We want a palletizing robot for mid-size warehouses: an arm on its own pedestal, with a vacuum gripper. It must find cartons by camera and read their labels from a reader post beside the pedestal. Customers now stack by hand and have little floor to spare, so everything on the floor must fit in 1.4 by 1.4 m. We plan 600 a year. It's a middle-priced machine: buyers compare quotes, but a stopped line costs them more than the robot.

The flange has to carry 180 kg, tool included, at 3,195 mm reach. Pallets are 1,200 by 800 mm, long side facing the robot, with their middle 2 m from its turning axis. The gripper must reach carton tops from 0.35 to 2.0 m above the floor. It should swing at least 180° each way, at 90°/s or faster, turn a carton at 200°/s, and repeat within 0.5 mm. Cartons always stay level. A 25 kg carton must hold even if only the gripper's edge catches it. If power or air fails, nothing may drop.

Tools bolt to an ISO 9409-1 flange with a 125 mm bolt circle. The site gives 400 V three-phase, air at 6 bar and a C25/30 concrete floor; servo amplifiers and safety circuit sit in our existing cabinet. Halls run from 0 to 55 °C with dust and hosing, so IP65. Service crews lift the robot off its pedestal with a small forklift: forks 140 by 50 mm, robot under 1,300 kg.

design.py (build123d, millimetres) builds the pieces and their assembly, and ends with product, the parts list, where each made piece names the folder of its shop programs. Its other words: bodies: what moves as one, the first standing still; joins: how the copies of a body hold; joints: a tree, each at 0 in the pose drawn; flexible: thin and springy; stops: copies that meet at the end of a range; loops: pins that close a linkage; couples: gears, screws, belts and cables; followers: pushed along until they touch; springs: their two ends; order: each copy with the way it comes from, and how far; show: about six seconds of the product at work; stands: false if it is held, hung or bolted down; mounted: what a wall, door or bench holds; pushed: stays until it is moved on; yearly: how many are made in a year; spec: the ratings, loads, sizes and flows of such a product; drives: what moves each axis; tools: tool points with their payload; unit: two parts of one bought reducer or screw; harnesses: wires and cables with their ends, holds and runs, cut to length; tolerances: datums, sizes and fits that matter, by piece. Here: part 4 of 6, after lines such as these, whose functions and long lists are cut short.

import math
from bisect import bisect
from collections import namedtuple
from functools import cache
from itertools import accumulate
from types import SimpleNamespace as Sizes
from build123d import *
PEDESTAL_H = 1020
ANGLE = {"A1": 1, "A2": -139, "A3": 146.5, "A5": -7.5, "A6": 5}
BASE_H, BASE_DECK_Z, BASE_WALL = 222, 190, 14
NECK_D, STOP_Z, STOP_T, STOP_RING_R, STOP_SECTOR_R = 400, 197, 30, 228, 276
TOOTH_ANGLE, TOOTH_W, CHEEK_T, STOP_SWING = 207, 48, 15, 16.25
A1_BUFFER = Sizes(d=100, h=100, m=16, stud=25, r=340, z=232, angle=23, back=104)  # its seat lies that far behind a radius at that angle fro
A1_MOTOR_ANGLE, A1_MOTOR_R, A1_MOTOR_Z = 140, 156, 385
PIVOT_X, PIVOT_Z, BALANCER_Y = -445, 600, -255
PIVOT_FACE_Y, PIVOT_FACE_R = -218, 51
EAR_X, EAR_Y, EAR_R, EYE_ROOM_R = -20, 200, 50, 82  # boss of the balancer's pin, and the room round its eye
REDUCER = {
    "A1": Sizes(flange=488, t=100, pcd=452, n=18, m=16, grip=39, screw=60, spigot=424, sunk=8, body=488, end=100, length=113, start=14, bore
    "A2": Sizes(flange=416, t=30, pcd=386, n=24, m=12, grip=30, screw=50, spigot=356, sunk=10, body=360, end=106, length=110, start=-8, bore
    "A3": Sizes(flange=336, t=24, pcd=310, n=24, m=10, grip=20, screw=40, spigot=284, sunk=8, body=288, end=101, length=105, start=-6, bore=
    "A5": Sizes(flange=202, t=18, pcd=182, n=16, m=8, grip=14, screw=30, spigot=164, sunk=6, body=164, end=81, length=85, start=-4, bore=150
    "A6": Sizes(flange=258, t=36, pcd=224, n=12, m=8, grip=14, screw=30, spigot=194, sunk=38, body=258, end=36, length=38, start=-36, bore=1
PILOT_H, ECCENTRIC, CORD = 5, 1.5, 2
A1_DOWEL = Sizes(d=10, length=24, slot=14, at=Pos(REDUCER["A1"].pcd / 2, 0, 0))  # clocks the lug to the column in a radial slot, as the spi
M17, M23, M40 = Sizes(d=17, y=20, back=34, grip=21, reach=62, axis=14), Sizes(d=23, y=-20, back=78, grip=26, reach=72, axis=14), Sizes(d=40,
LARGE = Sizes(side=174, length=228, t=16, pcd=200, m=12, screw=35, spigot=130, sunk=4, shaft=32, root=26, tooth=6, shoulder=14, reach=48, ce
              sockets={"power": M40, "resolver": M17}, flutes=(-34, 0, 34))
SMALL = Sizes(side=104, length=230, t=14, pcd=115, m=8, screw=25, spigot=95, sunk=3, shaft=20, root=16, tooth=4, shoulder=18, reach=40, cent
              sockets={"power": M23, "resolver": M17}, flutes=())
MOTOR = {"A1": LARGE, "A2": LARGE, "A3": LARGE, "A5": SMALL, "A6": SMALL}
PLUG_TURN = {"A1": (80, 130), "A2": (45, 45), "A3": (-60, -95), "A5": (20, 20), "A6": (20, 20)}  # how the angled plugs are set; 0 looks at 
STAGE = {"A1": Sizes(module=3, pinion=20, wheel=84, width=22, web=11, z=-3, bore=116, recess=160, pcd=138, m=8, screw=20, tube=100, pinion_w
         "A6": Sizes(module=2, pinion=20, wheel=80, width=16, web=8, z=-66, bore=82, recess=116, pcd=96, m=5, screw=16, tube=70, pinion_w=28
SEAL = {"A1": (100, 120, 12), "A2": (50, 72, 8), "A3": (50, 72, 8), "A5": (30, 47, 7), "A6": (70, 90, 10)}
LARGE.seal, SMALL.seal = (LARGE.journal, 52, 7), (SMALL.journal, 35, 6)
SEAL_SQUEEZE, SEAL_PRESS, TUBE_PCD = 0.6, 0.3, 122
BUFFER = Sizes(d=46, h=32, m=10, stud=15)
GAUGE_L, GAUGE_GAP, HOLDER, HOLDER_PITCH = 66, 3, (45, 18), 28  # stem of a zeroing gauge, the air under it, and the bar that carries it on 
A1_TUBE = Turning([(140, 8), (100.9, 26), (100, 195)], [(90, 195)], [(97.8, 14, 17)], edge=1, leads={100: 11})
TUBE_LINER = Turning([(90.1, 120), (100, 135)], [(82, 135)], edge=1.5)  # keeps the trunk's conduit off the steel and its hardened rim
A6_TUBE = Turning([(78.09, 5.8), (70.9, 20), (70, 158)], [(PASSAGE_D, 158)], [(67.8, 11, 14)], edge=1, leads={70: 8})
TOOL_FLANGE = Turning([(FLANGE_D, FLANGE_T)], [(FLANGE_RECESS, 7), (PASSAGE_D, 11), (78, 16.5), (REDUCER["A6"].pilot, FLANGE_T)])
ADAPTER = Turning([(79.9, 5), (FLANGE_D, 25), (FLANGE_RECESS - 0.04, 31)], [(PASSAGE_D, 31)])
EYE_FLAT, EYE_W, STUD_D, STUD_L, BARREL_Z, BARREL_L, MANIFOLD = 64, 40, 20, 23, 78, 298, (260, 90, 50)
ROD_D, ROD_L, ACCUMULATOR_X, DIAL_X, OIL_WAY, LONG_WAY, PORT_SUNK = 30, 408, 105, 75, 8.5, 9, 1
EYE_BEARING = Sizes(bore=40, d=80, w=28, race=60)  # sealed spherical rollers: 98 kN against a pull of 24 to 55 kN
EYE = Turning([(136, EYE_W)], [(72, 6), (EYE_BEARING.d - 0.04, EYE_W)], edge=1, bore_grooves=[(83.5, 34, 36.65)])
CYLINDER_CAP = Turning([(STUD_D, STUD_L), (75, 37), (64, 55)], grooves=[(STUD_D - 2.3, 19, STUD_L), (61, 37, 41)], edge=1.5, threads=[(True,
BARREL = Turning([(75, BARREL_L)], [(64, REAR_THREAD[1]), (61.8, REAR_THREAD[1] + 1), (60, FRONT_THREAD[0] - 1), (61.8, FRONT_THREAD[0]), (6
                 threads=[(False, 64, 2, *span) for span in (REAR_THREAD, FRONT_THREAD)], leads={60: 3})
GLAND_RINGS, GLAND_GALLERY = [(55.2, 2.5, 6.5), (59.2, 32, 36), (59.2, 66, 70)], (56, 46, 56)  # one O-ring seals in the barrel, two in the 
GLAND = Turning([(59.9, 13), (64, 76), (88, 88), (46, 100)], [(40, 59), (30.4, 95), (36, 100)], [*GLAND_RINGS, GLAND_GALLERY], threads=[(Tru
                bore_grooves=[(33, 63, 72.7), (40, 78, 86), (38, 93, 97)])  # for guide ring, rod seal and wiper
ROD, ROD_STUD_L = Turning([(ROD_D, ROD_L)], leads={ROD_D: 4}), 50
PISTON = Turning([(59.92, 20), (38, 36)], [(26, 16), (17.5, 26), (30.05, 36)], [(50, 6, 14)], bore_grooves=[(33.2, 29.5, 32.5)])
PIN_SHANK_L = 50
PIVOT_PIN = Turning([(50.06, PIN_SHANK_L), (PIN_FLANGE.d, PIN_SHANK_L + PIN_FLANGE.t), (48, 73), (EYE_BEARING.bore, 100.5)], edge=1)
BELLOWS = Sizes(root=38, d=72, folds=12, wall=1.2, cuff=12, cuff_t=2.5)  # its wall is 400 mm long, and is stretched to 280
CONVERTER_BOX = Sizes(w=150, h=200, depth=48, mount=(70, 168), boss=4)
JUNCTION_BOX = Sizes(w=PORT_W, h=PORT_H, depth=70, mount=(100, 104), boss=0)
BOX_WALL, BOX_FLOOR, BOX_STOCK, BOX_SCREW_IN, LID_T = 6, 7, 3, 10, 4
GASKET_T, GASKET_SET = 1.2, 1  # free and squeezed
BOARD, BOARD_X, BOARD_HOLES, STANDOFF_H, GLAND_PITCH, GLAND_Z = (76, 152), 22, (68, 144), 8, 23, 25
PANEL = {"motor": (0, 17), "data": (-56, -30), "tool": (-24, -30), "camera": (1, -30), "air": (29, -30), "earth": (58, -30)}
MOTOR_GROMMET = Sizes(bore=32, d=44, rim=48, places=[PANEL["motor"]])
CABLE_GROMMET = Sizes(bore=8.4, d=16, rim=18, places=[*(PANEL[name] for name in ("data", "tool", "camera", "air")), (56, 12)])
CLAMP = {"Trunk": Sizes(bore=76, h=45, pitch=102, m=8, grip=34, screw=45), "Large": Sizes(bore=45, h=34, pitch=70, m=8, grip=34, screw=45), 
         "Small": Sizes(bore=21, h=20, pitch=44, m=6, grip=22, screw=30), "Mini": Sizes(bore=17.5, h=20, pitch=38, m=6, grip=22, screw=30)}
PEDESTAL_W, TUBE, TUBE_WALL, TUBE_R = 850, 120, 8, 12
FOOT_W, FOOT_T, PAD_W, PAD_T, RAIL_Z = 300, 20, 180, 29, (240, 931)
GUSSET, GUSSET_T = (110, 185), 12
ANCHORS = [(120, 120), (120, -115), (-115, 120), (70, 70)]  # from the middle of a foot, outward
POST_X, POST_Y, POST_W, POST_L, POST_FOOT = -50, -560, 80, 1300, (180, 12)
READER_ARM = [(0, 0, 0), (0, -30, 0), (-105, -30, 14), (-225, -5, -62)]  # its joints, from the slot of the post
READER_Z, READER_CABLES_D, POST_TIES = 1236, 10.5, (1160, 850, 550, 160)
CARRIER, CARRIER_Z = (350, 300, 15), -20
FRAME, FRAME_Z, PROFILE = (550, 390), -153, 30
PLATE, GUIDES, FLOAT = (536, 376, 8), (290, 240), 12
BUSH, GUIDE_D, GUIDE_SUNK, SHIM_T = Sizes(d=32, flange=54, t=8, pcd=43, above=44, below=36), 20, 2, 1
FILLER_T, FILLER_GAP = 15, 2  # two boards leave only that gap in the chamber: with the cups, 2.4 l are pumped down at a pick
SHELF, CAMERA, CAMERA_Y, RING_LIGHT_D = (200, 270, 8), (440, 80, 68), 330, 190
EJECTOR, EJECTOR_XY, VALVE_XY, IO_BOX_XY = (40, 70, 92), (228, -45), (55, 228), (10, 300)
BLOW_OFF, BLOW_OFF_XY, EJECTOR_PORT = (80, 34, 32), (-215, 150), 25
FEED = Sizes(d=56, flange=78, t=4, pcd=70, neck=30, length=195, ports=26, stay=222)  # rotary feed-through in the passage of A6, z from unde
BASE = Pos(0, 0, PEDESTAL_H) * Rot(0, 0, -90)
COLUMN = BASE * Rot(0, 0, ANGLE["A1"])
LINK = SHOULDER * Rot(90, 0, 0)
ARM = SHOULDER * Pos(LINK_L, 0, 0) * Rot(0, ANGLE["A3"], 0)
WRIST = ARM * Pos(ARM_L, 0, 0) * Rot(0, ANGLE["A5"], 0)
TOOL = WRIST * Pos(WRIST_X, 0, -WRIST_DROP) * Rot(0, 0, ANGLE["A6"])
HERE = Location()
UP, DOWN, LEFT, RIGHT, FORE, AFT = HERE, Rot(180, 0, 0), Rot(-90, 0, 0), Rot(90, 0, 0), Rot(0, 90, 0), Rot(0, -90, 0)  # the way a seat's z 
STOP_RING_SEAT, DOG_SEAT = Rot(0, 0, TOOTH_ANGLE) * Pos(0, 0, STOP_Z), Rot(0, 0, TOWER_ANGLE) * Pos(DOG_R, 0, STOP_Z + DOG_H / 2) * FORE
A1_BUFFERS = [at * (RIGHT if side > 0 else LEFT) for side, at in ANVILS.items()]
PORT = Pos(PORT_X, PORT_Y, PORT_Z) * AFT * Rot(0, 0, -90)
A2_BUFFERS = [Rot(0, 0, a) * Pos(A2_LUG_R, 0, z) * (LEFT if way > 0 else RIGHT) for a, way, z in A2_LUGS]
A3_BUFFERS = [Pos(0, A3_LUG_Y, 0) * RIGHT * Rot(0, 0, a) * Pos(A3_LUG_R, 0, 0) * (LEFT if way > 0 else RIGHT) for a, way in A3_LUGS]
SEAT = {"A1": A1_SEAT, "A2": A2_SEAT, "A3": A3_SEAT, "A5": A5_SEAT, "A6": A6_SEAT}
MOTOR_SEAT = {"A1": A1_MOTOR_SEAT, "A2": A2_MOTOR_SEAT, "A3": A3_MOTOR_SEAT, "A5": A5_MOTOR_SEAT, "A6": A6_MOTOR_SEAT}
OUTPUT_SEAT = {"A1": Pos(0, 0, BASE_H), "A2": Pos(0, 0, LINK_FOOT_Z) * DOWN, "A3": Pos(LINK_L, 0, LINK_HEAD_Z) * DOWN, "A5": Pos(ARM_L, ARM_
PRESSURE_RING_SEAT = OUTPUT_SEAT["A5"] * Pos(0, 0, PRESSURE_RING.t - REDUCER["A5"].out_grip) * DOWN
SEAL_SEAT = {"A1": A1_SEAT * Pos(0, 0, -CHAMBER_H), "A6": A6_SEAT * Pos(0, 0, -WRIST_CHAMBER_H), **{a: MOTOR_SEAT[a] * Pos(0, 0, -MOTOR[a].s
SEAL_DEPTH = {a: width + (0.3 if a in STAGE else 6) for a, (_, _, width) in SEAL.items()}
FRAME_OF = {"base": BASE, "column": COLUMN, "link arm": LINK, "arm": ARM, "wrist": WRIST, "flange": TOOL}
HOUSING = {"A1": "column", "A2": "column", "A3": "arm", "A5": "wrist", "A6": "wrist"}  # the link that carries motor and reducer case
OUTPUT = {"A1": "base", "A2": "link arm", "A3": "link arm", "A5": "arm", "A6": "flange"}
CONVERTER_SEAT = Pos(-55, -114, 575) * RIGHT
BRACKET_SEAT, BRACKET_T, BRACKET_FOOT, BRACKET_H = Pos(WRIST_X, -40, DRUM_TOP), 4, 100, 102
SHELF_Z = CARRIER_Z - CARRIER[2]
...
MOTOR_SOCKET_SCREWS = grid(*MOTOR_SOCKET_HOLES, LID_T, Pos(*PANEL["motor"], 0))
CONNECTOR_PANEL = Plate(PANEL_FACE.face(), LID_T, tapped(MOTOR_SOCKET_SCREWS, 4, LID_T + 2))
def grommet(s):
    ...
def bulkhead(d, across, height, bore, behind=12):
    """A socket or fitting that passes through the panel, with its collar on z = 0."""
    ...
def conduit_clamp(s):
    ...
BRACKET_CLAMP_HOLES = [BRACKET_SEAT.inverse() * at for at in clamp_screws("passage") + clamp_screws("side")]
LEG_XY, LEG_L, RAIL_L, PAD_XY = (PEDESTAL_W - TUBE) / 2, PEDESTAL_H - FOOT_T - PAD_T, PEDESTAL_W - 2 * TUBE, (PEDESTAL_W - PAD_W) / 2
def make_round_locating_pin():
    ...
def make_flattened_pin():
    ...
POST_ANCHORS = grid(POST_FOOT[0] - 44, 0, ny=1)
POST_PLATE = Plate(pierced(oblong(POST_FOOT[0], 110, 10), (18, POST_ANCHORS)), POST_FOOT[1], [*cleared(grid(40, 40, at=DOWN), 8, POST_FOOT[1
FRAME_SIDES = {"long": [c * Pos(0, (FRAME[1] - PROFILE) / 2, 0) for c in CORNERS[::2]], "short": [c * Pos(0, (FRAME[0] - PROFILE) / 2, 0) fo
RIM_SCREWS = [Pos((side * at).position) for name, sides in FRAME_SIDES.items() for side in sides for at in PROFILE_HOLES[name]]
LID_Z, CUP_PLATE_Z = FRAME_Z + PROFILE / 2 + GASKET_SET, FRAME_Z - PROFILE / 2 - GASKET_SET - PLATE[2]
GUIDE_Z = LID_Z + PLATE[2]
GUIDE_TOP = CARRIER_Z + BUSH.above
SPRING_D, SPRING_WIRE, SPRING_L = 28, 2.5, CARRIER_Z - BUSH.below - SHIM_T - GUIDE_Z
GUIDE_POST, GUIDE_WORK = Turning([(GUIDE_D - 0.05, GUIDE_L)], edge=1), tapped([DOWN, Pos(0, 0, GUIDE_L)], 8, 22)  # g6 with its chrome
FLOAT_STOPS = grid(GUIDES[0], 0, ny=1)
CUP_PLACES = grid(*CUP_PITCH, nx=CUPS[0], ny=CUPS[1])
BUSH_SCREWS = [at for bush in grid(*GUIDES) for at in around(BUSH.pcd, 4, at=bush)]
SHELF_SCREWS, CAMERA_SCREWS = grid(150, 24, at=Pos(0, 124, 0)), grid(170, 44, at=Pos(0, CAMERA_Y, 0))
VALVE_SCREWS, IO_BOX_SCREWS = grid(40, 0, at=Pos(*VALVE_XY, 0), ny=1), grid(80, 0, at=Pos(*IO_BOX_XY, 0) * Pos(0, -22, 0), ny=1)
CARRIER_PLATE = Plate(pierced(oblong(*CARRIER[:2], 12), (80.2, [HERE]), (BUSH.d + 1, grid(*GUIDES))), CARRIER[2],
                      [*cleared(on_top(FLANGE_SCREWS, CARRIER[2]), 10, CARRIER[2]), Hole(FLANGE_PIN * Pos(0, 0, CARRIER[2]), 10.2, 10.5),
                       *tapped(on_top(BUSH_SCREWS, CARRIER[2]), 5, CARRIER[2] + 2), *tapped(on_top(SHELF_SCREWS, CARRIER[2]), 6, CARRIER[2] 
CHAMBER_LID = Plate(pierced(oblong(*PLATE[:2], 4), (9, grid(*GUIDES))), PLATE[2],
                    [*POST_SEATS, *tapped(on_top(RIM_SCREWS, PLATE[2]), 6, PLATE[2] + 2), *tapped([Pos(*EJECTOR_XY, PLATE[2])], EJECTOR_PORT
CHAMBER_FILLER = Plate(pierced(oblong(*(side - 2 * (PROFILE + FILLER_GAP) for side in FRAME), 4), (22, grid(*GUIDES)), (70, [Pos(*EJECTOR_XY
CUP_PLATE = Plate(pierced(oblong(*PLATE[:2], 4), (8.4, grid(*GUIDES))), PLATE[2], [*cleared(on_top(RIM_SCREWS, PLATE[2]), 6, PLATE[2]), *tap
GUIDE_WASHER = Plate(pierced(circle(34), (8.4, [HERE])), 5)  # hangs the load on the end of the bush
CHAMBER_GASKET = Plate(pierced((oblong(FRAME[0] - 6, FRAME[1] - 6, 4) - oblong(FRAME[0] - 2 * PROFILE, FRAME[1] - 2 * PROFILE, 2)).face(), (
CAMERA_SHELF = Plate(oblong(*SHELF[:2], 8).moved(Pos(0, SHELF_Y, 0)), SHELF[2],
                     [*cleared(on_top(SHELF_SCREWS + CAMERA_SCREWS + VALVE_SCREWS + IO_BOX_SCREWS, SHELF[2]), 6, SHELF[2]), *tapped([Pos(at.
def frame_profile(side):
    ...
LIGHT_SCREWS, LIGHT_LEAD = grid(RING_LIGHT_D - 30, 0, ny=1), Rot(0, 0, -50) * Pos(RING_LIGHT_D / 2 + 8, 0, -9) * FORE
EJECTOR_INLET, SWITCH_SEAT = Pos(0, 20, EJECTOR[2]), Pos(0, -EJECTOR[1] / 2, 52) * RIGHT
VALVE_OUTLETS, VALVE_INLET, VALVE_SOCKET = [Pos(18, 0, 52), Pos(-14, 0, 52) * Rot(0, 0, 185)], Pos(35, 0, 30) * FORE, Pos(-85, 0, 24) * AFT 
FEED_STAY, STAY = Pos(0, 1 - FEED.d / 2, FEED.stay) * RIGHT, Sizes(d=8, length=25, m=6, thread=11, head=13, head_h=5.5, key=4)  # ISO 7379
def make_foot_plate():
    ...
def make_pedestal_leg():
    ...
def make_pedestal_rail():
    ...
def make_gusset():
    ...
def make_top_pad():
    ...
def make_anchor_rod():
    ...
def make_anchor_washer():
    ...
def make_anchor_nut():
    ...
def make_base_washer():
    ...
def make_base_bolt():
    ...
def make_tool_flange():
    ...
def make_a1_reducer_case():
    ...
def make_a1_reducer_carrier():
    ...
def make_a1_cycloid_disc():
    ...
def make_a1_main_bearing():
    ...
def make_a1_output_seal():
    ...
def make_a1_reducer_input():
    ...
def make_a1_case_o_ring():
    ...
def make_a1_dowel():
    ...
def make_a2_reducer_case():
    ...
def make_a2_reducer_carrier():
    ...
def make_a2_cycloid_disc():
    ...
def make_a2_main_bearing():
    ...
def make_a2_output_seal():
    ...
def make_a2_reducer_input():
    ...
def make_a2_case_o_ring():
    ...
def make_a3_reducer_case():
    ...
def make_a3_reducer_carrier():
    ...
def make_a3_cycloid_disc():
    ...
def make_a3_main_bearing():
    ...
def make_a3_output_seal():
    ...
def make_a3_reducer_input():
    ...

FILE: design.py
def make_a3_case_o_ring():
    return o_ring(REDUCER["A3"].spigot, CORD)


def make_a5_reducer_case():
    return reducer_case("A5")


def make_a5_reducer_carrier():
    return reducer_carrier("A5")


def make_a5_cycloid_disc():
    return cycloid_disc("A5")


def make_a5_main_bearing():
    return main_bearing("A5")


def make_a5_output_seal():
    return output_seal("A5")


def make_a5_reducer_input():
    return input_pinion("A5")


def make_a5_case_o_ring():
    return o_ring(REDUCER["A5"].spigot, CORD)


def make_a5_pressure_ring():
    return flat_piece(PRESSURE_PLATE)


def make_a6_reducer_case():
    return reducer_case("A6")


def make_a6_reducer_carrier():
    return reducer_carrier("A6")


def make_a6_cycloid_disc():
    return cycloid_disc("A6")


def make_a6_main_bearing():
    return main_bearing("A6")


def make_a6_output_seal():
    return output_seal("A6")


def make_a6_reducer_input():
    return input_sleeve("A6")


def make_a6_case_o_ring():
    return o_ring(REDUCER["A6"].spigot, CORD)


def make_a1_centre_gear():
    return centre_gear("A1")


def make_a1_pinion():
    return motor_pinion("A1")


def make_a1_pinion_washer():
    return plain_ring(13, 35, 0, STAGE["A1"].washer)


def make_a1_pinion_bolt_with_thread_lock():
    return hexagon_bolt(12, 25, 18, 7.5)


def make_a1_tube_seal():
    return lip_seal(*SEAL["A1"])


def make_a6_centre_gear():
    return centre_gear("A6")


def make_a6_pinion():
    return motor_pinion("A6")


def make_a6_pinion_washer():
    return plain_ring(6.6, 22, 0, STAGE["A6"].washer)


def make_a6_pinion_bolt_with_thread_lock():
    return hexagon_bolt(6, 12, 10, 4)


def make_a6_tube_seal():
    return lip_seal(*SEAL["A6"])


def make_a1_cable_tube():
    return lathe_piece(A1_TUBE, A1_TUBE_WORK)


def make_a1_tube_liner():
    return lathe_piece(TUBE_LINER)


def make_a1_tube_o_ring():
    return o_ring(97.5, CORD)


def make_a6_cable_tube():
    return lathe_piece(A6_TUBE)


def make_a6_tube_o_ring():
    return o_ring(67.5, CORD)


def make_large_input_seal():
    return lip_seal(*SEAL["A2"])


def make_small_input_seal():
    return lip_seal(*SEAL["A5"])


def make_a1_motor_seal():
    return lip_seal(*MOTOR["A1"].seal)


def make_a6_motor_seal():
    return lip_seal(*MOTOR["A6"].seal)


def make_large_motor_housing():
    return motor_housing(LARGE)


def make_large_motor_stator():
    return motor_stator(LARGE)


def make_large_motor_rotor():
    return motor_rotor(LARGE)


def make_large_motor_bearing():
    return bearing_rings(LARGE.journal + 0.04, LARGE.bearing, 15)


def make_large_motor_brake():
    return motor_brake(LARGE)


def make_large_motor_resolver():
    return motor_resolver(LARGE)


def make_large_spigot_o_ring():
    return o_ring(LARGE.spigot, CORD)


def make_small_motor_housing():
    return motor_housing(SMALL)


def make_small_motor_stator():
    return motor_stator(SMALL)


def make_small_motor_rotor():
    return motor_rotor(SMALL)


def make_small_motor_bearing():
    return bearing_rings(SMALL.journal + 0.04, SMALL.bearing, 15)


def make_small_motor_brake():
    return motor_brake(SMALL)


def make_small_motor_resolver():
    return motor_resolver(SMALL)


def make_small_spigot_o_ring():
    return o_ring(SMALL.spigot, CORD)


def make_large_power_plug():
    return angled_plug(M40)


def make_power_plug():
    return angled_plug(M23)


def make_resolver_plug():
    return angled_plug(M17)


def make_stop_buffer():
    return stop_buffer(BUFFER)


def make_a1_buffer():
    return stop_buffer(A1_BUFFER)


def make_stop_ring():
    return flat_piece(STOP_RING)


def make_stop_dog():
    return flat_piece(STOP_DOG)


def make_stop_cheek():
    return flat_piece(STOP_CHEEK)


def make_holder_spacer():
    return plain_ring(6.4, 14, 0, HOLDER_SPACER_L)


def make_oil_plug():
    return screw_plug(16, 12, 21, 8)


def make_pivot_pin():
    return lathe_piece(PIVOT_PIN, PIVOT_PIN_WORK + PIN_FLANGE_WORK)


def make_pivot_bearing_inner_ring():
    return plain_ring(EYE_BEARING.bore, EYE_BEARING.race, -EYE_BEARING.w / 2, EYE_BEARING.w / 2)


def make_pivot_bearing_outer_ring():
    return plain_ring(EYE_BEARING.race + 0.06, EYE_BEARING.d, -EYE_BEARING.w / 2, EYE_BEARING.w / 2)


def make_pivot_retaining_plate():
    return flat_piece(PIVOT_WASHER)


def make_balancer_eye():
    return lathe_piece(EYE, EYE_WORK)


def make_balancer_cap():
    return lathe_piece(CYLINDER_CAP, CAP_WORK)


def make_balancer_barrel():
    return lathe_piece(BARREL)


def make_balancer_gland():
    return lathe_piece(GLAND, GLAND_WORK)


def make_gland_o_ring():
    return o_ring(58.5, 3)


def make_barrel_o_ring():
    return o_ring(54.5, 3)


def make_rod_guide_ring():
    with BuildPart() as band:
        add(ring(ROD_D + 0.06, GLAND.bore_grooves[0][0], 0.1, 9.6))
        add(slab(ROD_D, 2, -1, 11, Pos(ROD_D / 2, 0, 0)), mode=Mode.SUBTRACT)
    return band.part


def make_balancer_piston():
    return lathe_piece(PISTON)


def make_piston_seal():
    return plain_ring(50, 60 + 2 * SEAL_SQUEEZE, 0, 7.6)


def make_piston_o_ring():
    return o_ring(29.5, CORD)


def make_balancer_rod():
    return lathe_piece(ROD, ROD_WORK)


def make_rod_stud_with_thread_lock():
    return plain_rod(STUD_D, -ROD_STUD_L, 0)


def make_converter_box():
    return cast_box(CONVERTER_BOX, CONVERTER_BOX_WORK)


def make_converter_gasket():
    return flat_piece(CONVERTER_GASKET)


def make_converter_lid():
    return flat_piece(CONVERTER_LID)


def make_junction_box():
    return cast_box(JUNCTION_BOX, JUNCTION_BOX_WORK)


def make_motor_cable_grommet():
    return grommet(MOTOR_GROMMET)


def make_cable_grommet():
    return grommet(CABLE_GROMMET)


def make_junction_gasket():
    return flat_piece(JUNCTION_GASKET)


def make_connector_panel():
    return flat_piece(CONNECTOR_PANEL)


def make_box_screw_seal():
    return bonded_seal(6.7, 11)


def make_data_connector():
    return bulkhead(PANEL_HOLE["data"], 30, 22, 19)


def make_data_connector_nut():
    return hexagon_nut(PANEL_HOLE["data"], 30)


def make_tool_connector():
    return bulkhead(PANEL_HOLE["tool"], 19, 22, 10)


def make_camera_connector():
    return bulkhead(PANEL_HOLE["camera"], 19, 18, 10)


def make_tool_connector_nut():
    return hexagon_nut(PANEL_HOLE["tool"], 19)


def make_air_inlet():
    return bulkhead(PANEL_HOLE["air"], 24, 22, 8)


def make_air_inlet_nut():
    return hexagon_nut(PANEL_HOLE["air"], 24)


def make_earth_stud():
    return bulkhead(PANEL_HOLE["earth"], 17, 22, 0, 16)


def make_earth_stud_nut():
    return hexagon_nut(PANEL_HOLE["earth"], 13)


def make_trunk_conduit_clamp():
    return conduit_clamp(CLAMP["Trunk"])


def make_large_conduit_clamp():
    return conduit_clamp(CLAMP["Large"])


def make_medium_conduit_clamp():
    return conduit_clamp(CLAMP["Medium"])


def make_small_conduit_clamp():
    return conduit_clamp(CLAMP["Small"])


def make_mini_conduit_clamp():
    return conduit_clamp(CLAMP["Mini"])


def make_bracket_nut():
    return hexagon_nut(8, 13, 6.8)


def make_tool_adapter():
    return lathe_piece(ADAPTER, ADAPTER_WORK)


def make_tool_dowel():
    return plain_rod(10, 0, 40)


def make_carrier_plate():
    return flat_piece(CARRIER_PLATE)


def make_cup_plate():
    return flat_piece(CUP_PLATE)


def make_chamber_gasket():
    return flat_piece(CHAMBER_GASKET)


def make_long_frame_profile():
    return frame_profile("long")


def make_short_frame_profile():
    return frame_profile("short")


def make_chamber_spacer():
    return plain_ring(8.4, 20, 0, PROFILE)


def make_spacer_seal():
    return bonded_seal(8.7, 14)


def make_chamber_filler():
    return flat_piece(CHAMBER_FILLER)

def make_chamber_lid():
    return flat_piece(CHAMBER_LID)


def make_rim_washer():
    return plain_ring(6.4, 12, 0, 1.6)


def make_guide_post():
    return lathe_piece(GUIDE_POST, GUIDE_WORK)


def make_float_spring():
    return plain_ring(SPRING_D - 2 * SPRING_WIRE, SPRING_D, 0, SPRING_L)


def make_spring_shim():
    return plain_ring(22, 32, 0, SHIM_T)


def make_guide_washer():
    return flat_piece(GUIDE_WASHER)


def make_guide_bolt_with_thread_lock():
    return hexagon_bolt(8, 20, 13, 5.3)


def make_camera_shelf():
    return flat_piece(CAMERA_SHELF)


def make_post_foot():
    return flat_piece(POST_PLATE)


# ======== Where the copies go: the body that carries each, its place, and a tag by which the order finds it
Place = namedtuple("Place", "body at tag")
FEET = [c * Pos(PEDESTAL_W / 2, PEDESTAL_W / 2, 0) for c in CORNERS]
POST_AT = Pos(POST_X, POST_Y, POST_FOOT[1])
ANCHOR_SEATS = [*(foot * Pos(x, y, FOOT_T) for foot in FEET for x, y in ANCHORS), *(POST_AT * at for at in POST_ANCHORS)]  # the 130 mm bonded into the floor are not drawn
READER_ARM_AT = Pos(POST_X - 20, POST_Y - POST_W / 2, READER_Z)
READER_AT = READER_ARM_AT * Pos(READER_ARM[-1]) * Pos(-30, 0, 0)
CASE_AT = {a: FRAME_OF[HOUSING[a]] * SEAT[a] for a in REDUCER}
MOTOR_AT = {a: FRAME_OF[HOUSING[a]] * MOTOR_SEAT[a] for a in MOTOR}
GEAR_AT = {a: CASE_AT[a] * Rot(0, 0, 180 / STAGE[a].wheel - angle) for a, angle in (("A1", A1_MOTOR_ANGLE), ("A6", 90))}
TUBE_AT = BASE * Pos(0, 0, BASE_H - PILOT_H - A1_TUBE.outside[0][1])
O_RING_SEAT = Pos(0, 0, 0.75)
PIVOT_AT, EAR_AT = COLUMN * Pos(PIVOT_X, BALANCER_Y, PIVOT_Z) * RIGHT, LINK * Pos(EAR_X, EAR_Y, -BALANCER_Y)
PIN_Z = BALANCER_Y - PIVOT_FACE_Y - PIN_SHANK_L
EYES = {"balancer": BALANCER * AFT * RIGHT * Pos(0, 0, -EYE_W / 2), "balancer rod": BALANCER * Pos(0, 0, BALANCER_L) * FORE * RIGHT * Pos(0, 0, -EYE_W / 2)}
MANIFOLD_AT, PISTON_AT = BALANCER * Pos(0, 0, MANIFOLD_Z), ROD_Z - PISTON.inside[1][1]
CONVERTER_AT, JUNCTION_AT = COLUMN * CONVERTER_SEAT, BASE * PORT
PANEL_AT = JUNCTION_AT * Pos(0, 0, JUNCTION_BOX.depth + GASKET_SET)
BOXES = [("column", CONVERTER_BOX, CONVERTER_AT), ("base", JUNCTION_BOX, JUNCTION_AT)]
UNDER_SHELF = TOOL * Pos(0, 0, SHELF_Z - SHELF[2])
EJECTOR_AT, VALVE_AT, IO_BOX_AT, CAMERA_AT = Pos(*EJECTOR_XY, GUIDE_Z), TOOL * Pos(*VALVE_XY, SHELF_Z), TOOL * Pos(*IO_BOX_XY, SHELF_Z), UNDER_SHELF * Pos(0, CAMERA_Y, 0)
ELBOWS = [TOOL * EJECTOR_AT * EJECTOR_INLET * Rot(0, 0, 80), *(VALVE_AT * at for at in VALVE_OUTLETS)]
BLOW_OFF_AT = TOOL * Pos(*BLOW_OFF_XY, GUIDE_Z)
FEED_ROTOR_AT = TOOL * Pos(0, 0, -ADAPTER.outside[1][1])
FEED_STATOR_AT = FEED_ROTOR_AT * Rot(0, 0, -ANGLE["A6"])


def on(carrier, places, tag=None):
    return [Place(carrier, at, tag or carrier) for at in places]


def within(link, places, tag=None):
    return on(link, [FRAME_OF[link] * at for at in places], tag)


def floating(places):
    return on("cup frame", [TOOL * at for at in places])


def with_case(axis, places):
    return on(HOUSING[axis], [CASE_AT[axis] * at for at in places], axis)


def with_carrier(axis, places):
    return within(OUTPUT[axis], [OUTPUT_SEAT[axis] * Pos(0, 0, REDUCER[axis].length) * DOWN * at for at in places])


def seal_place(axis):
    """On the floor of its seat, with its lip toward the oil."""
    floor = SEAL_SEAT[axis] * Pos(0, 0, -SEAL_DEPTH[axis])
    return within(HOUSING[axis], [floor if axis in STAGE else floor * Pos(0, 0, SEAL[axis][2]) * DOWN], axis)


def motor_seal_place(axis):
    s = MOTOR[axis]
    return on(HOUSING[axis], [MOTOR_AT[axis] * Pos(0, 0, s.seal[2] - s.sunk) * DOWN], axis)


def in_motors(size, places, turning=False):
    return [p for a in MOTOR if MOTOR[a] is size for p in on(f"{a} rotor" if turning else HOUSING[a], [MOTOR_AT[a] * at for at in places], a)]


def plug_place(axis, kind):
    return MOTOR_AT[axis] * socket_seat(MOTOR[axis], MOTOR[axis].sockets[kind]) * Rot(0, 0, PLUG_TURN[axis][kind == "resolver"])


def plugs(socket):
    return [p for a, s in MOTOR.items() for kind in s.sockets if s.sockets[kind] is socket for p in on(HOUSING[a], [plug_place(a, kind)], a)]


def along_balancer(*heights):
    return [BALANCER * Pos(0, 0, z) for z in heights]


def on_pins(z):
    return on("column", [PIVOT_AT * Pos(0, 0, z)]) + on("link arm", [EAR_AT * Pos(0, 0, z)])


def in_eyes(at):
    return [p for carrier, eye in EYES.items() for p in on(carrier, [eye * at])]


def on_panel(name, z=LID_T):
    return PANEL_AT * Pos(*PANEL[name], z)


def clamps(size, screws=False):
    return [p for name, (link, kind, at) in CLAMPS.items() if kind == size for p in within(link, clamp_screws(name, CLAMP[size].grip) if screws else [at], name)]


PLACES = {
    # Pedestal
    "Foot plate": on("base", FEET),
    "Pedestal leg": on("base", [c * Pos(LEG_XY, LEG_XY, FOOT_T) for c in CORNERS]),
    "Pedestal rail": on("base", [c * Pos(RAIL_L / 2, LEG_XY, z) * AFT for z in RAIL_Z for c in CORNERS]),
    "Gusset": on("base", [c * Pos(LEG_XY, LEG_XY, FOOT_T) * way * Pos(TUBE / 2, GUSSET_T / 2, 0) * RIGHT for c in CORNERS for way in CORNERS[:2]]),
    "Top pad": on("base", [c * Pos(PAD_XY, PAD_XY, PEDESTAL_H - PAD_T) for c in CORNERS]),
    "Anchor rod": on("base", [Pos(at.position.X, at.position.Y, 70) for at in ANCHOR_SEATS]),
    "Anchor washer": on("base", ANCHOR_SEATS),
    "Anchor nut": on("base", on_top(ANCHOR_SEATS, 3)),
    "Round locating pin": on("base", [BASE * BASE_PINS[0] * Pos(0, 0, -20)]),
    "Flattened pin": on("base", [BASE * BASE_PINS[1] * Pos(0, 0, -20) * Rot(0, 0, 45)]),
    # Castings
    "Base": on("base", [BASE]),
    "Base washer": on("base", [BASE * at for at in BASE_BOLT_SEATS]),
    "Base bolt": on("base", [BASE * at for at in on_top(BASE_BOLT_SEATS, 4)]),
    "Column": on("column", [COLUMN]),
    "Link arm": on("link arm", [LINK]),
    "Arm": on("arm", [ARM]),
    "Wrist body": on("wrist", [WRIST]),
    "Tool flange": on("flange", [TOOL]),
    # A1 reducer
    "A1 reducer case": with_case("A1", [HERE]),
    "A1 reducer carrier": with_carrier("A1", [HERE]),
    "A1 cycloid disc": with_carrier("A1", disc_places("A1")),
    "A1 main bearing": with_case("A1", bearing_places("A1")),
    "A1 output seal": with_case("A1", [Pos(0, 0, REDUCER["A1"].end) * DOWN]),
    "A1 reducer input": on("A1 centre gear", [GEAR_AT["A1"]]),
    "A1 case O-ring": with_case("A1", [O_RING_SEAT]),
    "A1 dowel": with_case("A1", [A1_DOWEL.at * Pos(0, 0, -A1_DOWEL.length / 2)]),
    "A1 case screw": with_case("A1", case_bolts("A1", REDUCER["A1"].grip)),
    "A1 carrier screw": within(OUTPUT["A1"], output_screws("A1")),
    # A2 reducer
    "A2 reducer case": with_case("A2", [HERE]),
    "A2 reducer carrier": with_carrier("A2", [HERE]),
    "A2 cycloid disc": with_carrier("A2", disc_places("A2")),
    "A2 main bearing": with_case("A2", bearing_places("A2")),
    "A2 output seal": with_case("A2", [Pos(0, 0, REDUCER["A2"].end) * DOWN]),
    "A2 reducer input": on("A2 rotor", [MOTOR_AT["A2"]]),
    "A2 case O-ring": with_case("A2", [O_RING_SEAT]),
    "A2 case screw": with_case("A2", case_bolts("A2", REDUCER["A2"].grip)),
    "A2 carrier screw": within(OUTPUT["A2"], output_screws("A2")),
    # A3 reducer
    "A3 reducer case": with_case("A3", [HERE]),
    "A3 reducer carrier": with_carrier("A3", [HERE]),
    "A3 cycloid disc": with_carrier("A3", disc_places("A3")),
    "A3 main bearing": with_case("A3", bearing_places("A3")),
    "A3 output seal": with_case("A3", [Pos(0, 0, REDUCER["A3"].end) * DOWN]),
    "A3 reducer input": on("A3 rotor", [MOTOR_AT["A3"]]),
    "A3 case O-ring": with_case("A3", [O_RING_SEAT]),
    "A3 case screw": with_case("A3", case_bolts("A3", REDUCER["A3"].grip)),
    "A3 carrier screw": within(OUTPUT["A3"], output_screws("A3")),
    # A5 reducer
    "A5 reducer case": with_case("A5", [HERE]),
    "A5 reducer carrier": with_carrier("A5", [HERE]),
    "A5 cycloid disc": with_carrier("A5", disc_places("A5")),
    "A5 main bearing": with_case("A5", bearing_places("A5")),
    "A5 output seal": with_case("A5", [Pos(0, 0, REDUCER["A5"].end) * DOWN]),
    "A5 reducer input": on("A5 rotor", [MOTOR_AT["A5"]]),
    "A5 case O-ring": with_case("A5", [O_RING_SEAT]),
    "A5 case screw": with_case("A5", case_bolts("A5", REDUCER["A5"].grip)),
    "A5 pressure ring": within("arm", [PRESSURE_RING_SEAT]),
    "A5 carrier screw": within(OUTPUT["A5"], output_screws("A5")),
    # A6 reducer
    "A6 reducer case": with_case("A6", [HERE]),
    "A6 reducer carrier": with_carrier("A6", [HERE]),
    "A6 cycloid disc": with_carrier("A6", disc_places("A6")),
    "A6 main bearing": with_case("A6", bearing_places("A6")),
    "A6 output seal": with_case("A6", [Pos(0, 0, REDUCER["A6"].end) * DOWN]),
    "A6 reducer input": on("A6 centre gear", [GEAR_AT["A6"]]),
    "A6 case O-ring": with_case("A6", [O_RING_SEAT]),
    "A6 case screw": with_case("A6", case_bolts("A6", REDUCER["A6"].grip)),
    "A6 carrier screw": within(OUTPUT["A6"], output_screws("A6")),
    # Spur stages, cable tubes and input seals
    "A1 centre gear": on("A1 centre gear", [GEAR_AT["A1"] * Pos(0, 0, STAGE["A1"].z) * DOWN]),
    "A1 gear screw": on("A1 centre gear", around(STAGE["A1"].pcd, 6, STAGE["A1"].web - STAGE["A1"].z, GEAR_AT["A1"] * DOWN)),
    "A1 pinion": on("A1 rotor", [MOTOR_AT["A1"] * Pos(0, 0, STAGE["A1"].pinion_z)]),
    "A1 pinion washer": on("A1 rotor", [MOTOR_AT["A1"] * shaft_end(MOTOR["A1"], 1)]),
    "A1 pinion bolt with thread lock": on("A1 rotor", [MOTOR_AT["A1"] * shaft_end(MOTOR["A1"], 1 + STAGE["A1"].washer)]),
    "A1 tube seal": seal_place("A1"),
    "A6 centre gear": on("A6 centre gear", [GEAR_AT["A6"] * Pos(0, 0, STAGE["A6"].z) * DOWN]),
    "A6 gear screw": on("A6 centre gear", around(STAGE["A6"].pcd, 6, STAGE["A6"].web - STAGE["A6"].z, GEAR_AT["A6"] * DOWN)),
    "A6 pinion": on("A6 rotor", [MOTOR_AT["A6"] * Pos(0, 0, STAGE["A6"].pinion_z)]),
    "A6 pinion washer": on("A6 rotor", [MOTOR_AT["A6"] * shaft_end(MOTOR["A6"], 1)]),
    "A6 pinion bolt with thread lock": on("A6 rotor", [MOTOR_AT["A6"] * shaft_end(MOTOR["A6"], 1 + STAGE["A6"].washer)]),
    "A6 tube seal": seal_place("A6"),
    "A1 cable tube": on("base", [TUBE_AT]),
    "A1 tube liner": on("base", [TUBE_AT * Pos(0, 0, A1_TUBE.outside[-1][1] - TUBE_LINER.outside[0][1])]),
    "A1 tube O-ring": on("base", [TUBE_AT * Pos(0, 0, A1_TUBE.grooves[0][1] + 1.5)]),
    "Tube screw": on("base", around(TUBE_PCD, 4, at=TUBE_AT * DOWN)),
    "A6 cable tube": on("flange", [TOOL * Pos(0, 0, TOOL_FLANGE.inside[1][1])]),
    "A6 tube O-ring": within("flange", [Pos(0, 0, TOOL_FLANGE.inside[1][1] + A6_TUBE.grooves[0][1] + 1.5)]),
    "Large input seal": seal_place("A2") + seal_place("A3"),
    "Small input seal": seal_place("A5"),
    "A1 motor seal": motor_seal_place("A1"),
    "A6 motor seal": motor_seal_place("A6"),
    # Large servo motors
    "Large motor housing": in_motors(LARGE, [HERE]),
    "Large motor stator": in_motors(LARGE, [HERE]),
    "Large motor rotor": in_motors(LARGE, [HERE], turning=True),
    "Large motor bearing": in_motors(LARGE, [Pos(0, 0, 4.5), Pos(0, 0, LARGE.length - 45)]),
    "Large motor brake": in_motors(LARGE, [HERE]),
    "Large motor resolver": in_motors(LARGE, [HERE]),
    "Large spigot O-ring": in_motors(LARGE, [O_RING_SEAT]),
    "Large motor screw": in_motors(LARGE, around(LARGE.pcd, 4, LARGE.t)),
    # Small servo motors
    "Small motor housing": in_motors(SMALL, [HERE]),
    "Small motor stator": in_motors(SMALL, [HERE]),
    "Small motor rotor": in_motors(SMALL, [HERE], turning=True),
    "Small motor bearing": in_motors(SMALL, [Pos(0, 0, 4.5), Pos(0, 0, SMALL.length - 45)]),
    "Small motor brake": in_motors(SMALL, [HERE]),
    "Small motor resolver": in_motors(SMALL, [HERE]),
    "Small spigot O-ring": in_motors(SMALL, [O_RING_SEAT]),
    "Small motor screw": in_motors(SMALL, around(SMALL.pcd, 4, SMALL.t)),
    "Large power plug": plugs(M40),
    "Power plug": plugs(M23),
    "Resolver plug": plugs(M17),
    # Stops, gauges and oil plugs
    "Stop buffer": within("link arm", A2_BUFFERS) + within("arm", A3_BUFFERS),
    "A1 buffer": within("base", A1_BUFFERS),
    "Stop ring": on("stop ring", [BASE * STOP_RING_SEAT]),
    "Stop dog": on("stop ring", [BASE * DOG_SEAT]),
    "Stop cheek": on("stop ring", [BASE * STOP_RING_SEAT * Pos(A1_BUFFER.r, 0, A1_BUFFER.z - STOP_Z) * side * Pos(0, 0, TOOTH_W / 2) for side in (RIGHT, LEFT)]),
    "Zeroing gauge": [p for a, at in GAUGE.items() for p in within(GAUGE_LINK[a], [at])],
    "Gauge holder": within("base", [GAUGE["A1"]]) + within("wrist", [GAUGE["A6"]]),
    "Holder spacer": within("wrist", [GAUGE["A6"] * at for at in on_top(HOLDER_SCREWS, -HOLDER[1] - HOLDER_SPACER_L)]),
    "A1 holder screw": within("base", [GAUGE["A1"] * at for at in HOLDER_SCREWS]),
    "A6 holder screw": within("wrist", [GAUGE["A6"] * at for at in HOLDER_SCREWS]),
    "Oil plug": [p for link, at in [*OIL_PLUGS, *((HOUSING[a], SEAT[a] * at) for a in CASE_PLUGS for at in CASE_PLUGS[a])] for p in within(link, [at])],
    # Counterbalancer
    "Pivot pin": on_pins(PIN_Z),
    "Pin flange screw": [p for pin in on_pins(PIN_Z) for p in on(pin.body, [pin.at * at for at in PIN_SCREWS])],
    "Pivot bearing inner ring": on_pins(0),
    "Pivot bearing outer ring": in_eyes(Pos(0, 0, EYE_W / 2)),
    "Pivot retaining plate": on_pins(EYE_BEARING.w / 2),
    "Pivot screw with thread lock": on_pins(EYE_BEARING.w / 2 + PIVOT_WASHER.t),
    "Balancer eye": in_eyes(HERE),
    "Eye circlip": in_eyes(Pos(0, 0, EYE.bore_grooves[0][1])),
    "Grease nipple": in_eyes(NIPPLE_SEAT),
    "Balancer cap": on("balancer", along_balancer(EYE_FLAT - CYLINDER_CAP.outside[0][1])),
    "Vent plug": on("balancer", [at * VENT_SEAT for at in along_balancer(EYE_FLAT - CYLINDER_CAP.outside[0][1])]),
    "Balancer barrel": on("balancer", along_balancer(BARREL_Z)),
    "Balancer manifold": on("balancer", [MANIFOLD_AT]),
    "Balancer gland": on("balancer", along_balancer(GLAND_AT)),
    "Gland O-ring": on("balancer", along_balancer(*(GLAND_AT + z + 2 for _, z, _ in GLAND_RINGS[1:]))),
    "Barrel O-ring": on("balancer", along_balancer(GLAND_AT + GLAND_RINGS[0][1] + 2)),
    "Rod seal": on("balancer", [at * DOWN for at in along_balancer(GLAND_AT + GLAND.bore_grooves[1][2])]),
    "Rod guide ring": on("balancer", along_balancer(GLAND_AT + GLAND.bore_grooves[0][1])),
    "Rod wiper": on("balancer", along_balancer(GLAND_AT + GLAND.bore_grooves[2][1])),
    "Balancer piston": on("balancer rod", along_balancer(PISTON_AT)),
    "Piston seal": on("balancer rod", along_balancer(PISTON_AT + PISTON.grooves[0][1])),
    "Piston O-ring": on("balancer rod", along_balancer(PISTON_AT + PISTON.bore_grooves[0][1] + 1.5)),
    "Piston screw with thread lock": on("balancer rod", [BALANCER * Pos(0, 0, PISTON_AT + PISTON.inside[0][1]) * DOWN]),
    "Balancer rod": on("balancer rod", along_balancer(ROD_Z)),
    "Rod stud with thread lock": on("balancer rod", along_balancer(ROD_Z + ROD_L + STUD_L)),
    "Rod bellows": on("balancer rod", along_balancer(BELLOWS_Z)),
    "Gland clip": on("balancer", along_balancer(BELLOWS_Z + BELLOWS.cuff / 2)),
    "Rod clip": on("balancer rod", along_balancer(BELLOWS_Z + BELLOWS_L - BELLOWS.cuff / 2)),
    "Accumulator": on("balancer", [MANIFOLD_AT * at for at in ACCUMULATOR_SEATS]),
    "Bursting plug": on("balancer", [MANIFOLD_AT * MANIFOLD_ENDS[0]]),
    "Pressure gauge": on("balancer", [MANIFOLD_AT * DIAL_SEAT]),
    "Filling coupling": on("balancer", [MANIFOLD_AT * MANIFOLD_ENDS[1]]),
    # Boxes
    "Converter box": on("column", [CONVERTER_AT]),
    "Converter gasket": on("column", [CONVERTER_AT * Pos(0, 0, CONVERTER_BOX.depth)]),
    "Converter lid": on("column", [CONVERTER_AT * Pos(0, 0, CONVERTER_BOX.depth + GASKET_SET)]),
    "Standoff": on("column", [CONVERTER_AT * at for at in STANDOFFS]),
    "Converter board": on("column", [CONVERTER_AT * Pos(BOARD_X, 0, BOX_FLOOR + CONVERTER_BOX.boss + STANDOFF_H)]),
    "Board screw": on("column", [CONVERTER_AT * at for at in on_top(STANDOFFS, STANDOFF_H + 1.6)]),
    "Cable gland": on("column", [CONVERTER_AT * at for at in GLAND_SEATS]),
    "Junction box": on("base", [JUNCTION_AT]),
    "Motor cable grommet": on("base", [JUNCTION_AT * Pos(*xy, 0) for xy in MOTOR_GROMMET.places]),
    "Cable grommet": on("base", [JUNCTION_AT * Pos(*xy, 0) for xy in CABLE_GROMMET.places]),
    "Junction gasket": on("base", [JUNCTION_AT * Pos(0, 0, JUNCTION_BOX.depth)]),
    "Connector panel": on("base", [PANEL_AT]),
    "Box screw seal": [p for link, box, at in BOXES for p in on(link, grid(*box.mount, BOX_FLOOR - 1, at))],
    "Box screw": [p for link, box, at in BOXES for p in on(link, grid(*box.mount, BOX_FLOOR, at))],
    "Lid screw": [p for link, box, at in BOXES for p in on(link, lid_screws(box, box.depth + GASKET_SET + LID_T, at))],
    "Motor connector": on("base", [on_panel("motor")]),
    "Connector screw": on("base", [PANEL_AT * at for at in on_top(MOTOR_SOCKET_SCREWS, 6)]),
    "Data connector": on("base", [on_panel("data")]),
    "Data connector nut": on("base", [on_panel("data", 0) * DOWN]),
    "Tool connector": on("base", [on_panel("tool")]),
    "Camera connector": on("base", [on_panel("camera")]),
    "Tool connector nut": on("base", [on_panel(name, 0) * DOWN for name in ("tool", "camera")]),
    "Air inlet": on("base", [on_panel("air")]),
    "Air inlet nut": on("base", [on_panel("air", 0) * DOWN]),
    "Earth stud": on("base", [on_panel("earth")]),
    "Earth stud nut": on("base", [on_panel("earth", 0) * DOWN]) + on("base", [on_panel("earth", -6) * DOWN], "lug"),
    "Earth screw": [p for link, at in EARTH.values() for p in within(link, [at])],
    # Cable clamps
    "Trunk conduit clamp": clamps("Trunk"),
    "Trunk swivel ring": [place._replace(at=place.at * Pos(0, 0, CLAMP["Trunk"].h) * FORE) for place in clamps("Trunk")],
    "Trunk clamp screw": clamps("Trunk", screws=True),
    "Large conduit clamp": clamps("Large"),
    "Large clamp screw": clamps("Large", screws=True),
    "Medium conduit clamp": clamps("Medium"),
    "Medium clamp screw": clamps("Medium", screws=True),
    "Small conduit clamp": clamps("Small"),
    "Small clamp screw": clamps("Small", screws=True),

    "Mini conduit clamp": clamps("Mini"),
    "Mini clamp screw": clamps("Mini", screws=True),
    "Hose bracket": within("wrist", [BRACKET_SEAT]),
    "Bracket nut": within("wrist", [BRACKET_SEAT * at * DOWN for at in on_top(BRACKET_CLAMP_HOLES, -BRACKET_T)]),
    "Bracket screw with thread lock": within("wrist", on_top(BRACKET_SCREWS, BRACKET_T)),
    # Gripper
    "Tool adapter": within("flange", [Pos(0, 0, -ADAPTER.outside[1][1])]),
    "Tool dowel": within("flange", [FLANGE_PIN * Pos(0, 0, 10) * DOWN]),
    "Carrier plate": within("flange", [Pos(0, 0, SHELF_Z)]),
    "Tool screw": within("flange", [at * DOWN for at in on_top(FLANGE_SCREWS, SHELF_Z)]),
    "Feed-through rotor": on("flange", [FEED_ROTOR_AT]),
    "Feed-through stator": on("wrist", [FEED_STATOR_AT]),
    "Feed-through screw": on("flange", [FEED_ROTOR_AT * at for at in on_top(FEED_SCREWS, FEED.t)]),
    "Stay screw with thread lock": on("wrist", [FEED_STATOR_AT * FEED_STAY]),
    "Guide bush": within("flange", grid(*GUIDES, CARRIER_Z)),
    "Bush screw": within("flange", on_top(BUSH_SCREWS, CARRIER_Z + BUSH.t)),
    "Float stop": within("flange", on_top(FLOAT_STOPS, SHELF_Z)),
    "Cup plate": floating([Pos(0, 0, CUP_PLATE_Z)]),
    "Chamber gasket": floating([Pos(0, 0, FRAME_Z + way * (PROFILE + GASKET_SET) / 2 - GASKET_T / 2) for way in (-1, 1)]),
    "Long frame profile": floating(on_top(FRAME_SIDES["long"], FRAME_Z)),
    "Short frame profile": floating(on_top(FRAME_SIDES["short"], FRAME_Z)),
    "Chamber spacer": floating(grid(*GUIDES, FRAME_Z - PROFILE / 2)),
    "Spacer seal": [*on("cup frame", grid(*GUIDES, CUP_PLATE_Z + PLATE[2], TOOL), "lower"), *on("cup frame", grid(*GUIDES, FRAME_Z + PROFILE / 2, TOOL), "upper")],
    "Chamber filler": floating([Pos(0, 0, LID_Z - k * FILLER_T) for k in (1, 2)]),
    "Chamber lid": floating([Pos(0, 0, LID_Z)]),
    "Rim washer": floating([at * DOWN for at in on_top(RIM_SCREWS, CUP_PLATE_Z)]),
    "Rim screw": floating([at * DOWN for at in on_top(RIM_SCREWS, CUP_PLATE_Z - 1.6)]),
    "Guide post": floating(grid(*GUIDES, GUIDE_Z - GUIDE_SUNK)),
    "Guide screw": floating([at * DOWN for at in grid(*GUIDES, CUP_PLATE_Z)]),
    "Float spring": floating(grid(*GUIDES, GUIDE_Z)),
    "Spring shim": within("flange", grid(*GUIDES, GUIDE_Z + SPRING_L)),
    "Guide washer": floating(grid(*GUIDES, GUIDE_TOP)),
    "Guide bolt with thread lock": floating(grid(*GUIDES, GUIDE_TOP + GUIDE_WASHER.t)),
    "Cup fitting": floating(on_top(CUP_PLACES, CUP_PLATE_Z)),
    "Suction cup": floating(on_top(CUP_PLACES, CUP_PLATE_Z)),
    "Ejector": floating([EJECTOR_AT]),
    "Vacuum switch": floating([EJECTOR_AT * SWITCH_SEAT]),
    "Blow-off valve": on("cup frame", [BLOW_OFF_AT]),
    "Hose elbow": on("cup frame", ELBOWS[:1]) + on("flange", ELBOWS[1:]),
    "Camera shelf": on("flange", [UNDER_SHELF]),
    "Solenoid valve": on("flange", [VALVE_AT]),
    "IO box": on("flange", [IO_BOX_AT]),
    "Camera": on("flange", [CAMERA_AT]),
    "Ring light": on("flange", [CAMERA_AT * Pos(0, 0, -CAMERA[2])]),
    "Ring light diffuser": on("flange", [CAMERA_AT * Pos(0, 0, -CAMERA[2])]),
    "Light screw": on("flange", [CAMERA_AT * at * DOWN for at in on_top(LIGHT_SCREWS, -CAMERA[2] - 8)]),
    "Shelf screw": [*on("flange", [UNDER_SHELF * at * DOWN for at in SHELF_SCREWS], "shelf"), *on("flange", [UNDER_SHELF * at * DOWN for at in VALVE_SCREWS + IO_BOX_SCREWS], "units"),
                    *on("flange", [UNDER_SHELF * at for at in on_top(CAMERA_SCREWS, SHELF[2])], "camera")],
    # Sensor post
    "Post foot": on("base", [Pos(POST_X, POST_Y, 0)]),
    "Sensor post": on("base", [POST_AT]),
    "Post screw": on("base", grid(40, 40, POST_FOOT[1] - 8.5, POST_AT * DOWN)),
    "Slot nut": on("base", [READER_ARM_AT * Pos(0, 2.5, 0) * RIGHT]),
    "Post cap": on("base", [POST_AT * Pos(0, 0, POST_L)]),
    "Post tie": on("base", [Pos(POST_X, POST_Y, z) for z in POST_TIES]),
    "Reader arm": on("base", [READER_ARM_AT]),
    "Code reader": on("base", [READER_AT]),
}


def copies(name, piece):
    return [place.at * piece for place in PLACES[name]]


if __name__ == "__main__":
    assembly = Compound(children=[
        *copies("Foot plate", make_foot_plate()),  # Foot plate
        *copies("Pedestal leg", make_pedestal_leg()),  # Pedestal leg
        *copies("Pedestal rail", make_pedestal_rail()),  # Pedestal rail
        *copies("Gusset", make_gusset()),  # Gusset
        *copies("Top pad", make_top_pad()),  # Top pad
        *copies("Anchor rod", make_anchor_rod()),  # Anchor rod
        *copies("Anchor washer", make_anchor_washer()),  # Anchor washer
        *copies("Anchor nut", make_anchor_nut()),  # Anchor nut
        *copies("Round locating pin", make_round_locating_pin()),  # Round locating pin
        *copies("Flattened pin", make_flattened_pin()),  # Flattened pin
        *copies("Base", make_base()),  # Base
        *copies("Base washer", make_base_washer()),  # Base washer
        *copies("Base bolt", make_base_bolt()),  # Base bolt
        *copies("Column", make_column()),  # Column
        *copies("Link arm", make_link_arm()),  # Link arm
        *copies("Arm", make_arm()),  # Arm
        *copies("Wrist body", make_wrist_body()),  # Wrist body
        *copies("Tool flange", make_tool_flange()),  # Tool flange
        *copies("A1 reducer case", make_a1_reducer_case()),  # A1 reducer case
        *copies("A1 reducer carrier", make_a1_reducer_carrier()),  # A1 reducer carrier
        *copies("A1 cycloid disc", make_a1_cycloid_disc()),  # A1 cycloid disc
        *copies("A1 main bearing", make_a1_main_bearing()),  # A1 main bearing
        *copies("A1 output seal", make_a1_output_seal()),  # A1 output seal
        *copies("A1 reducer input", make_a1_reducer_input()),  # A1 reducer input
        *copies("A1 case O-ring", make_a1_case_o_ring()),  # A1 case O-ring
        *copies("A1 dowel", make_a1_dowel()),  # A1 dowel
        *copies("A1 case screw", cap_screw(REDUCER["A1"].m, REDUCER["A1"].screw)),  # A1 case screw
        *copies("A1 carrier screw", cap_screw(REDUCER["A1"].out_m, REDUCER["A1"].out_screw)),  # A1 carrier screw
        *copies("A2 reducer case", make_a2_reducer_case()),  # A2 reducer case
        *copies("A2 reducer carrier", make_a2_reducer_carrier()),  # A2 reducer carrier
        *copies("A2 cycloid disc", make_a2_cycloid_disc()),  # A2 cycloid disc
        *copies("A2 main bearing", make_a2_main_bearing()),  # A2 main bearing
        *copies("A2 output seal", make_a2_output_seal()),  # A2 output seal
        *copies("A2 reducer input", make_a2_reducer_input()),  # A2 reducer input
        *copies("A2 case O-ring", make_a2_case_o_ring()),  # A2 case O-ring
        *copies("A2 case screw", cap_screw(REDUCER["A2"].m, REDUCER["A2"].screw)),  # A2 case screw
        *copies("A2 carrier screw", cap_screw(REDUCER["A2"].out_m, REDUCER["A2"].out_screw)),  # A2 carrier screw
        *copies("A3 reducer case", make_a3_reducer_case()),  # A3 reducer case
        *copies("A3 reducer carrier", make_a3_reducer_carrier()),  # A3 reducer carrier
        *copies("A3 cycloid disc", make_a3_cycloid_disc()),  # A3 cycloid disc
        *copies("A3 main bearing", make_a3_main_bearing()),  # A3 main bearing
        *copies("A3 output seal", make_a3_output_seal()),  # A3 output seal
        *copies("A3 reducer input", make_a3_reducer_input()),  # A3 reducer input
        *copies("A3 case O-ring", make_a3_case_o_ring()),  # A3 case O-ring
        *copies("A3 case screw", cap_screw(REDUCER["A3"].m, REDUCER["A3"].screw)),  # A3 case screw
        *copies("A3 carrier screw", cap_screw(REDUCER["A3"].out_m, REDUCER["A3"].out_screw)),  # A3 carrier screw
        *copies("A5 reducer case", make_a5_reducer_case()),  # A5 reducer case
        *copies("A5 reducer carrier", make_a5_reducer_carrier()),  # A5 reducer carrier
        *copies("A5 cycloid disc", make_a5_cycloid_disc()),  # A5 cycloid disc
        *copies("A5 main bearing", make_a5_main_bearing()),  # A5 main bearing
        *copies("A5 output seal", make_a5_output_seal()),  # A5 output seal
        *copies("A5 reducer input", make_a5_reducer_input()),  # A5 reducer input
        *copies("A5 case O-ring", make_a5_case_o_ring()),  # A5 case O-ring
        *copies("A5 case screw", cap_screw(REDUCER["A5"].m, REDUCER["A5"].screw)),  # A5 case screw
        *copies("A5 pressure ring", make_a5_pressure_ring()),  # A5 pressure ring
        *copies("A5 carrier screw", cap_screw(REDUCER["A5"].out_m, REDUCER["A5"].out_screw)),  # A5 carrier screw
        *copies("A6 reducer case", make_a6_reducer_case()),  # A6 reducer case
        *copies("A6 reducer carrier", make_a6_reducer_carrier()),  # A6 reducer carrier
        *copies("A6 cycloid disc", make_a6_cycloid_disc()),  # A6 cycloid disc
        *copies("A6 main bearing", make_a6_main_bearing()),  # A6 main bearing
        *copies("A6 output seal", make_a6_output_seal()),  # A6 output seal
        *copies("A6 reducer input", make_a6_reducer_input()),  # A6 reducer input
        *copies("A6 case O-ring", make_a6_case_o_ring()),  # A6 case O-ring
        *copies("A6 case screw", cap_screw(REDUCER["A6"].m, REDUCER["A6"].screw)),  # A6 case screw
        *copies("A6 carrier screw", cap_screw(REDUCER["A6"].out_m, REDUCER["A6"].out_screw)),  # A6 carrier screw
        *copies("A1 centre gear", make_a1_centre_gear()),  # A1 centre gear
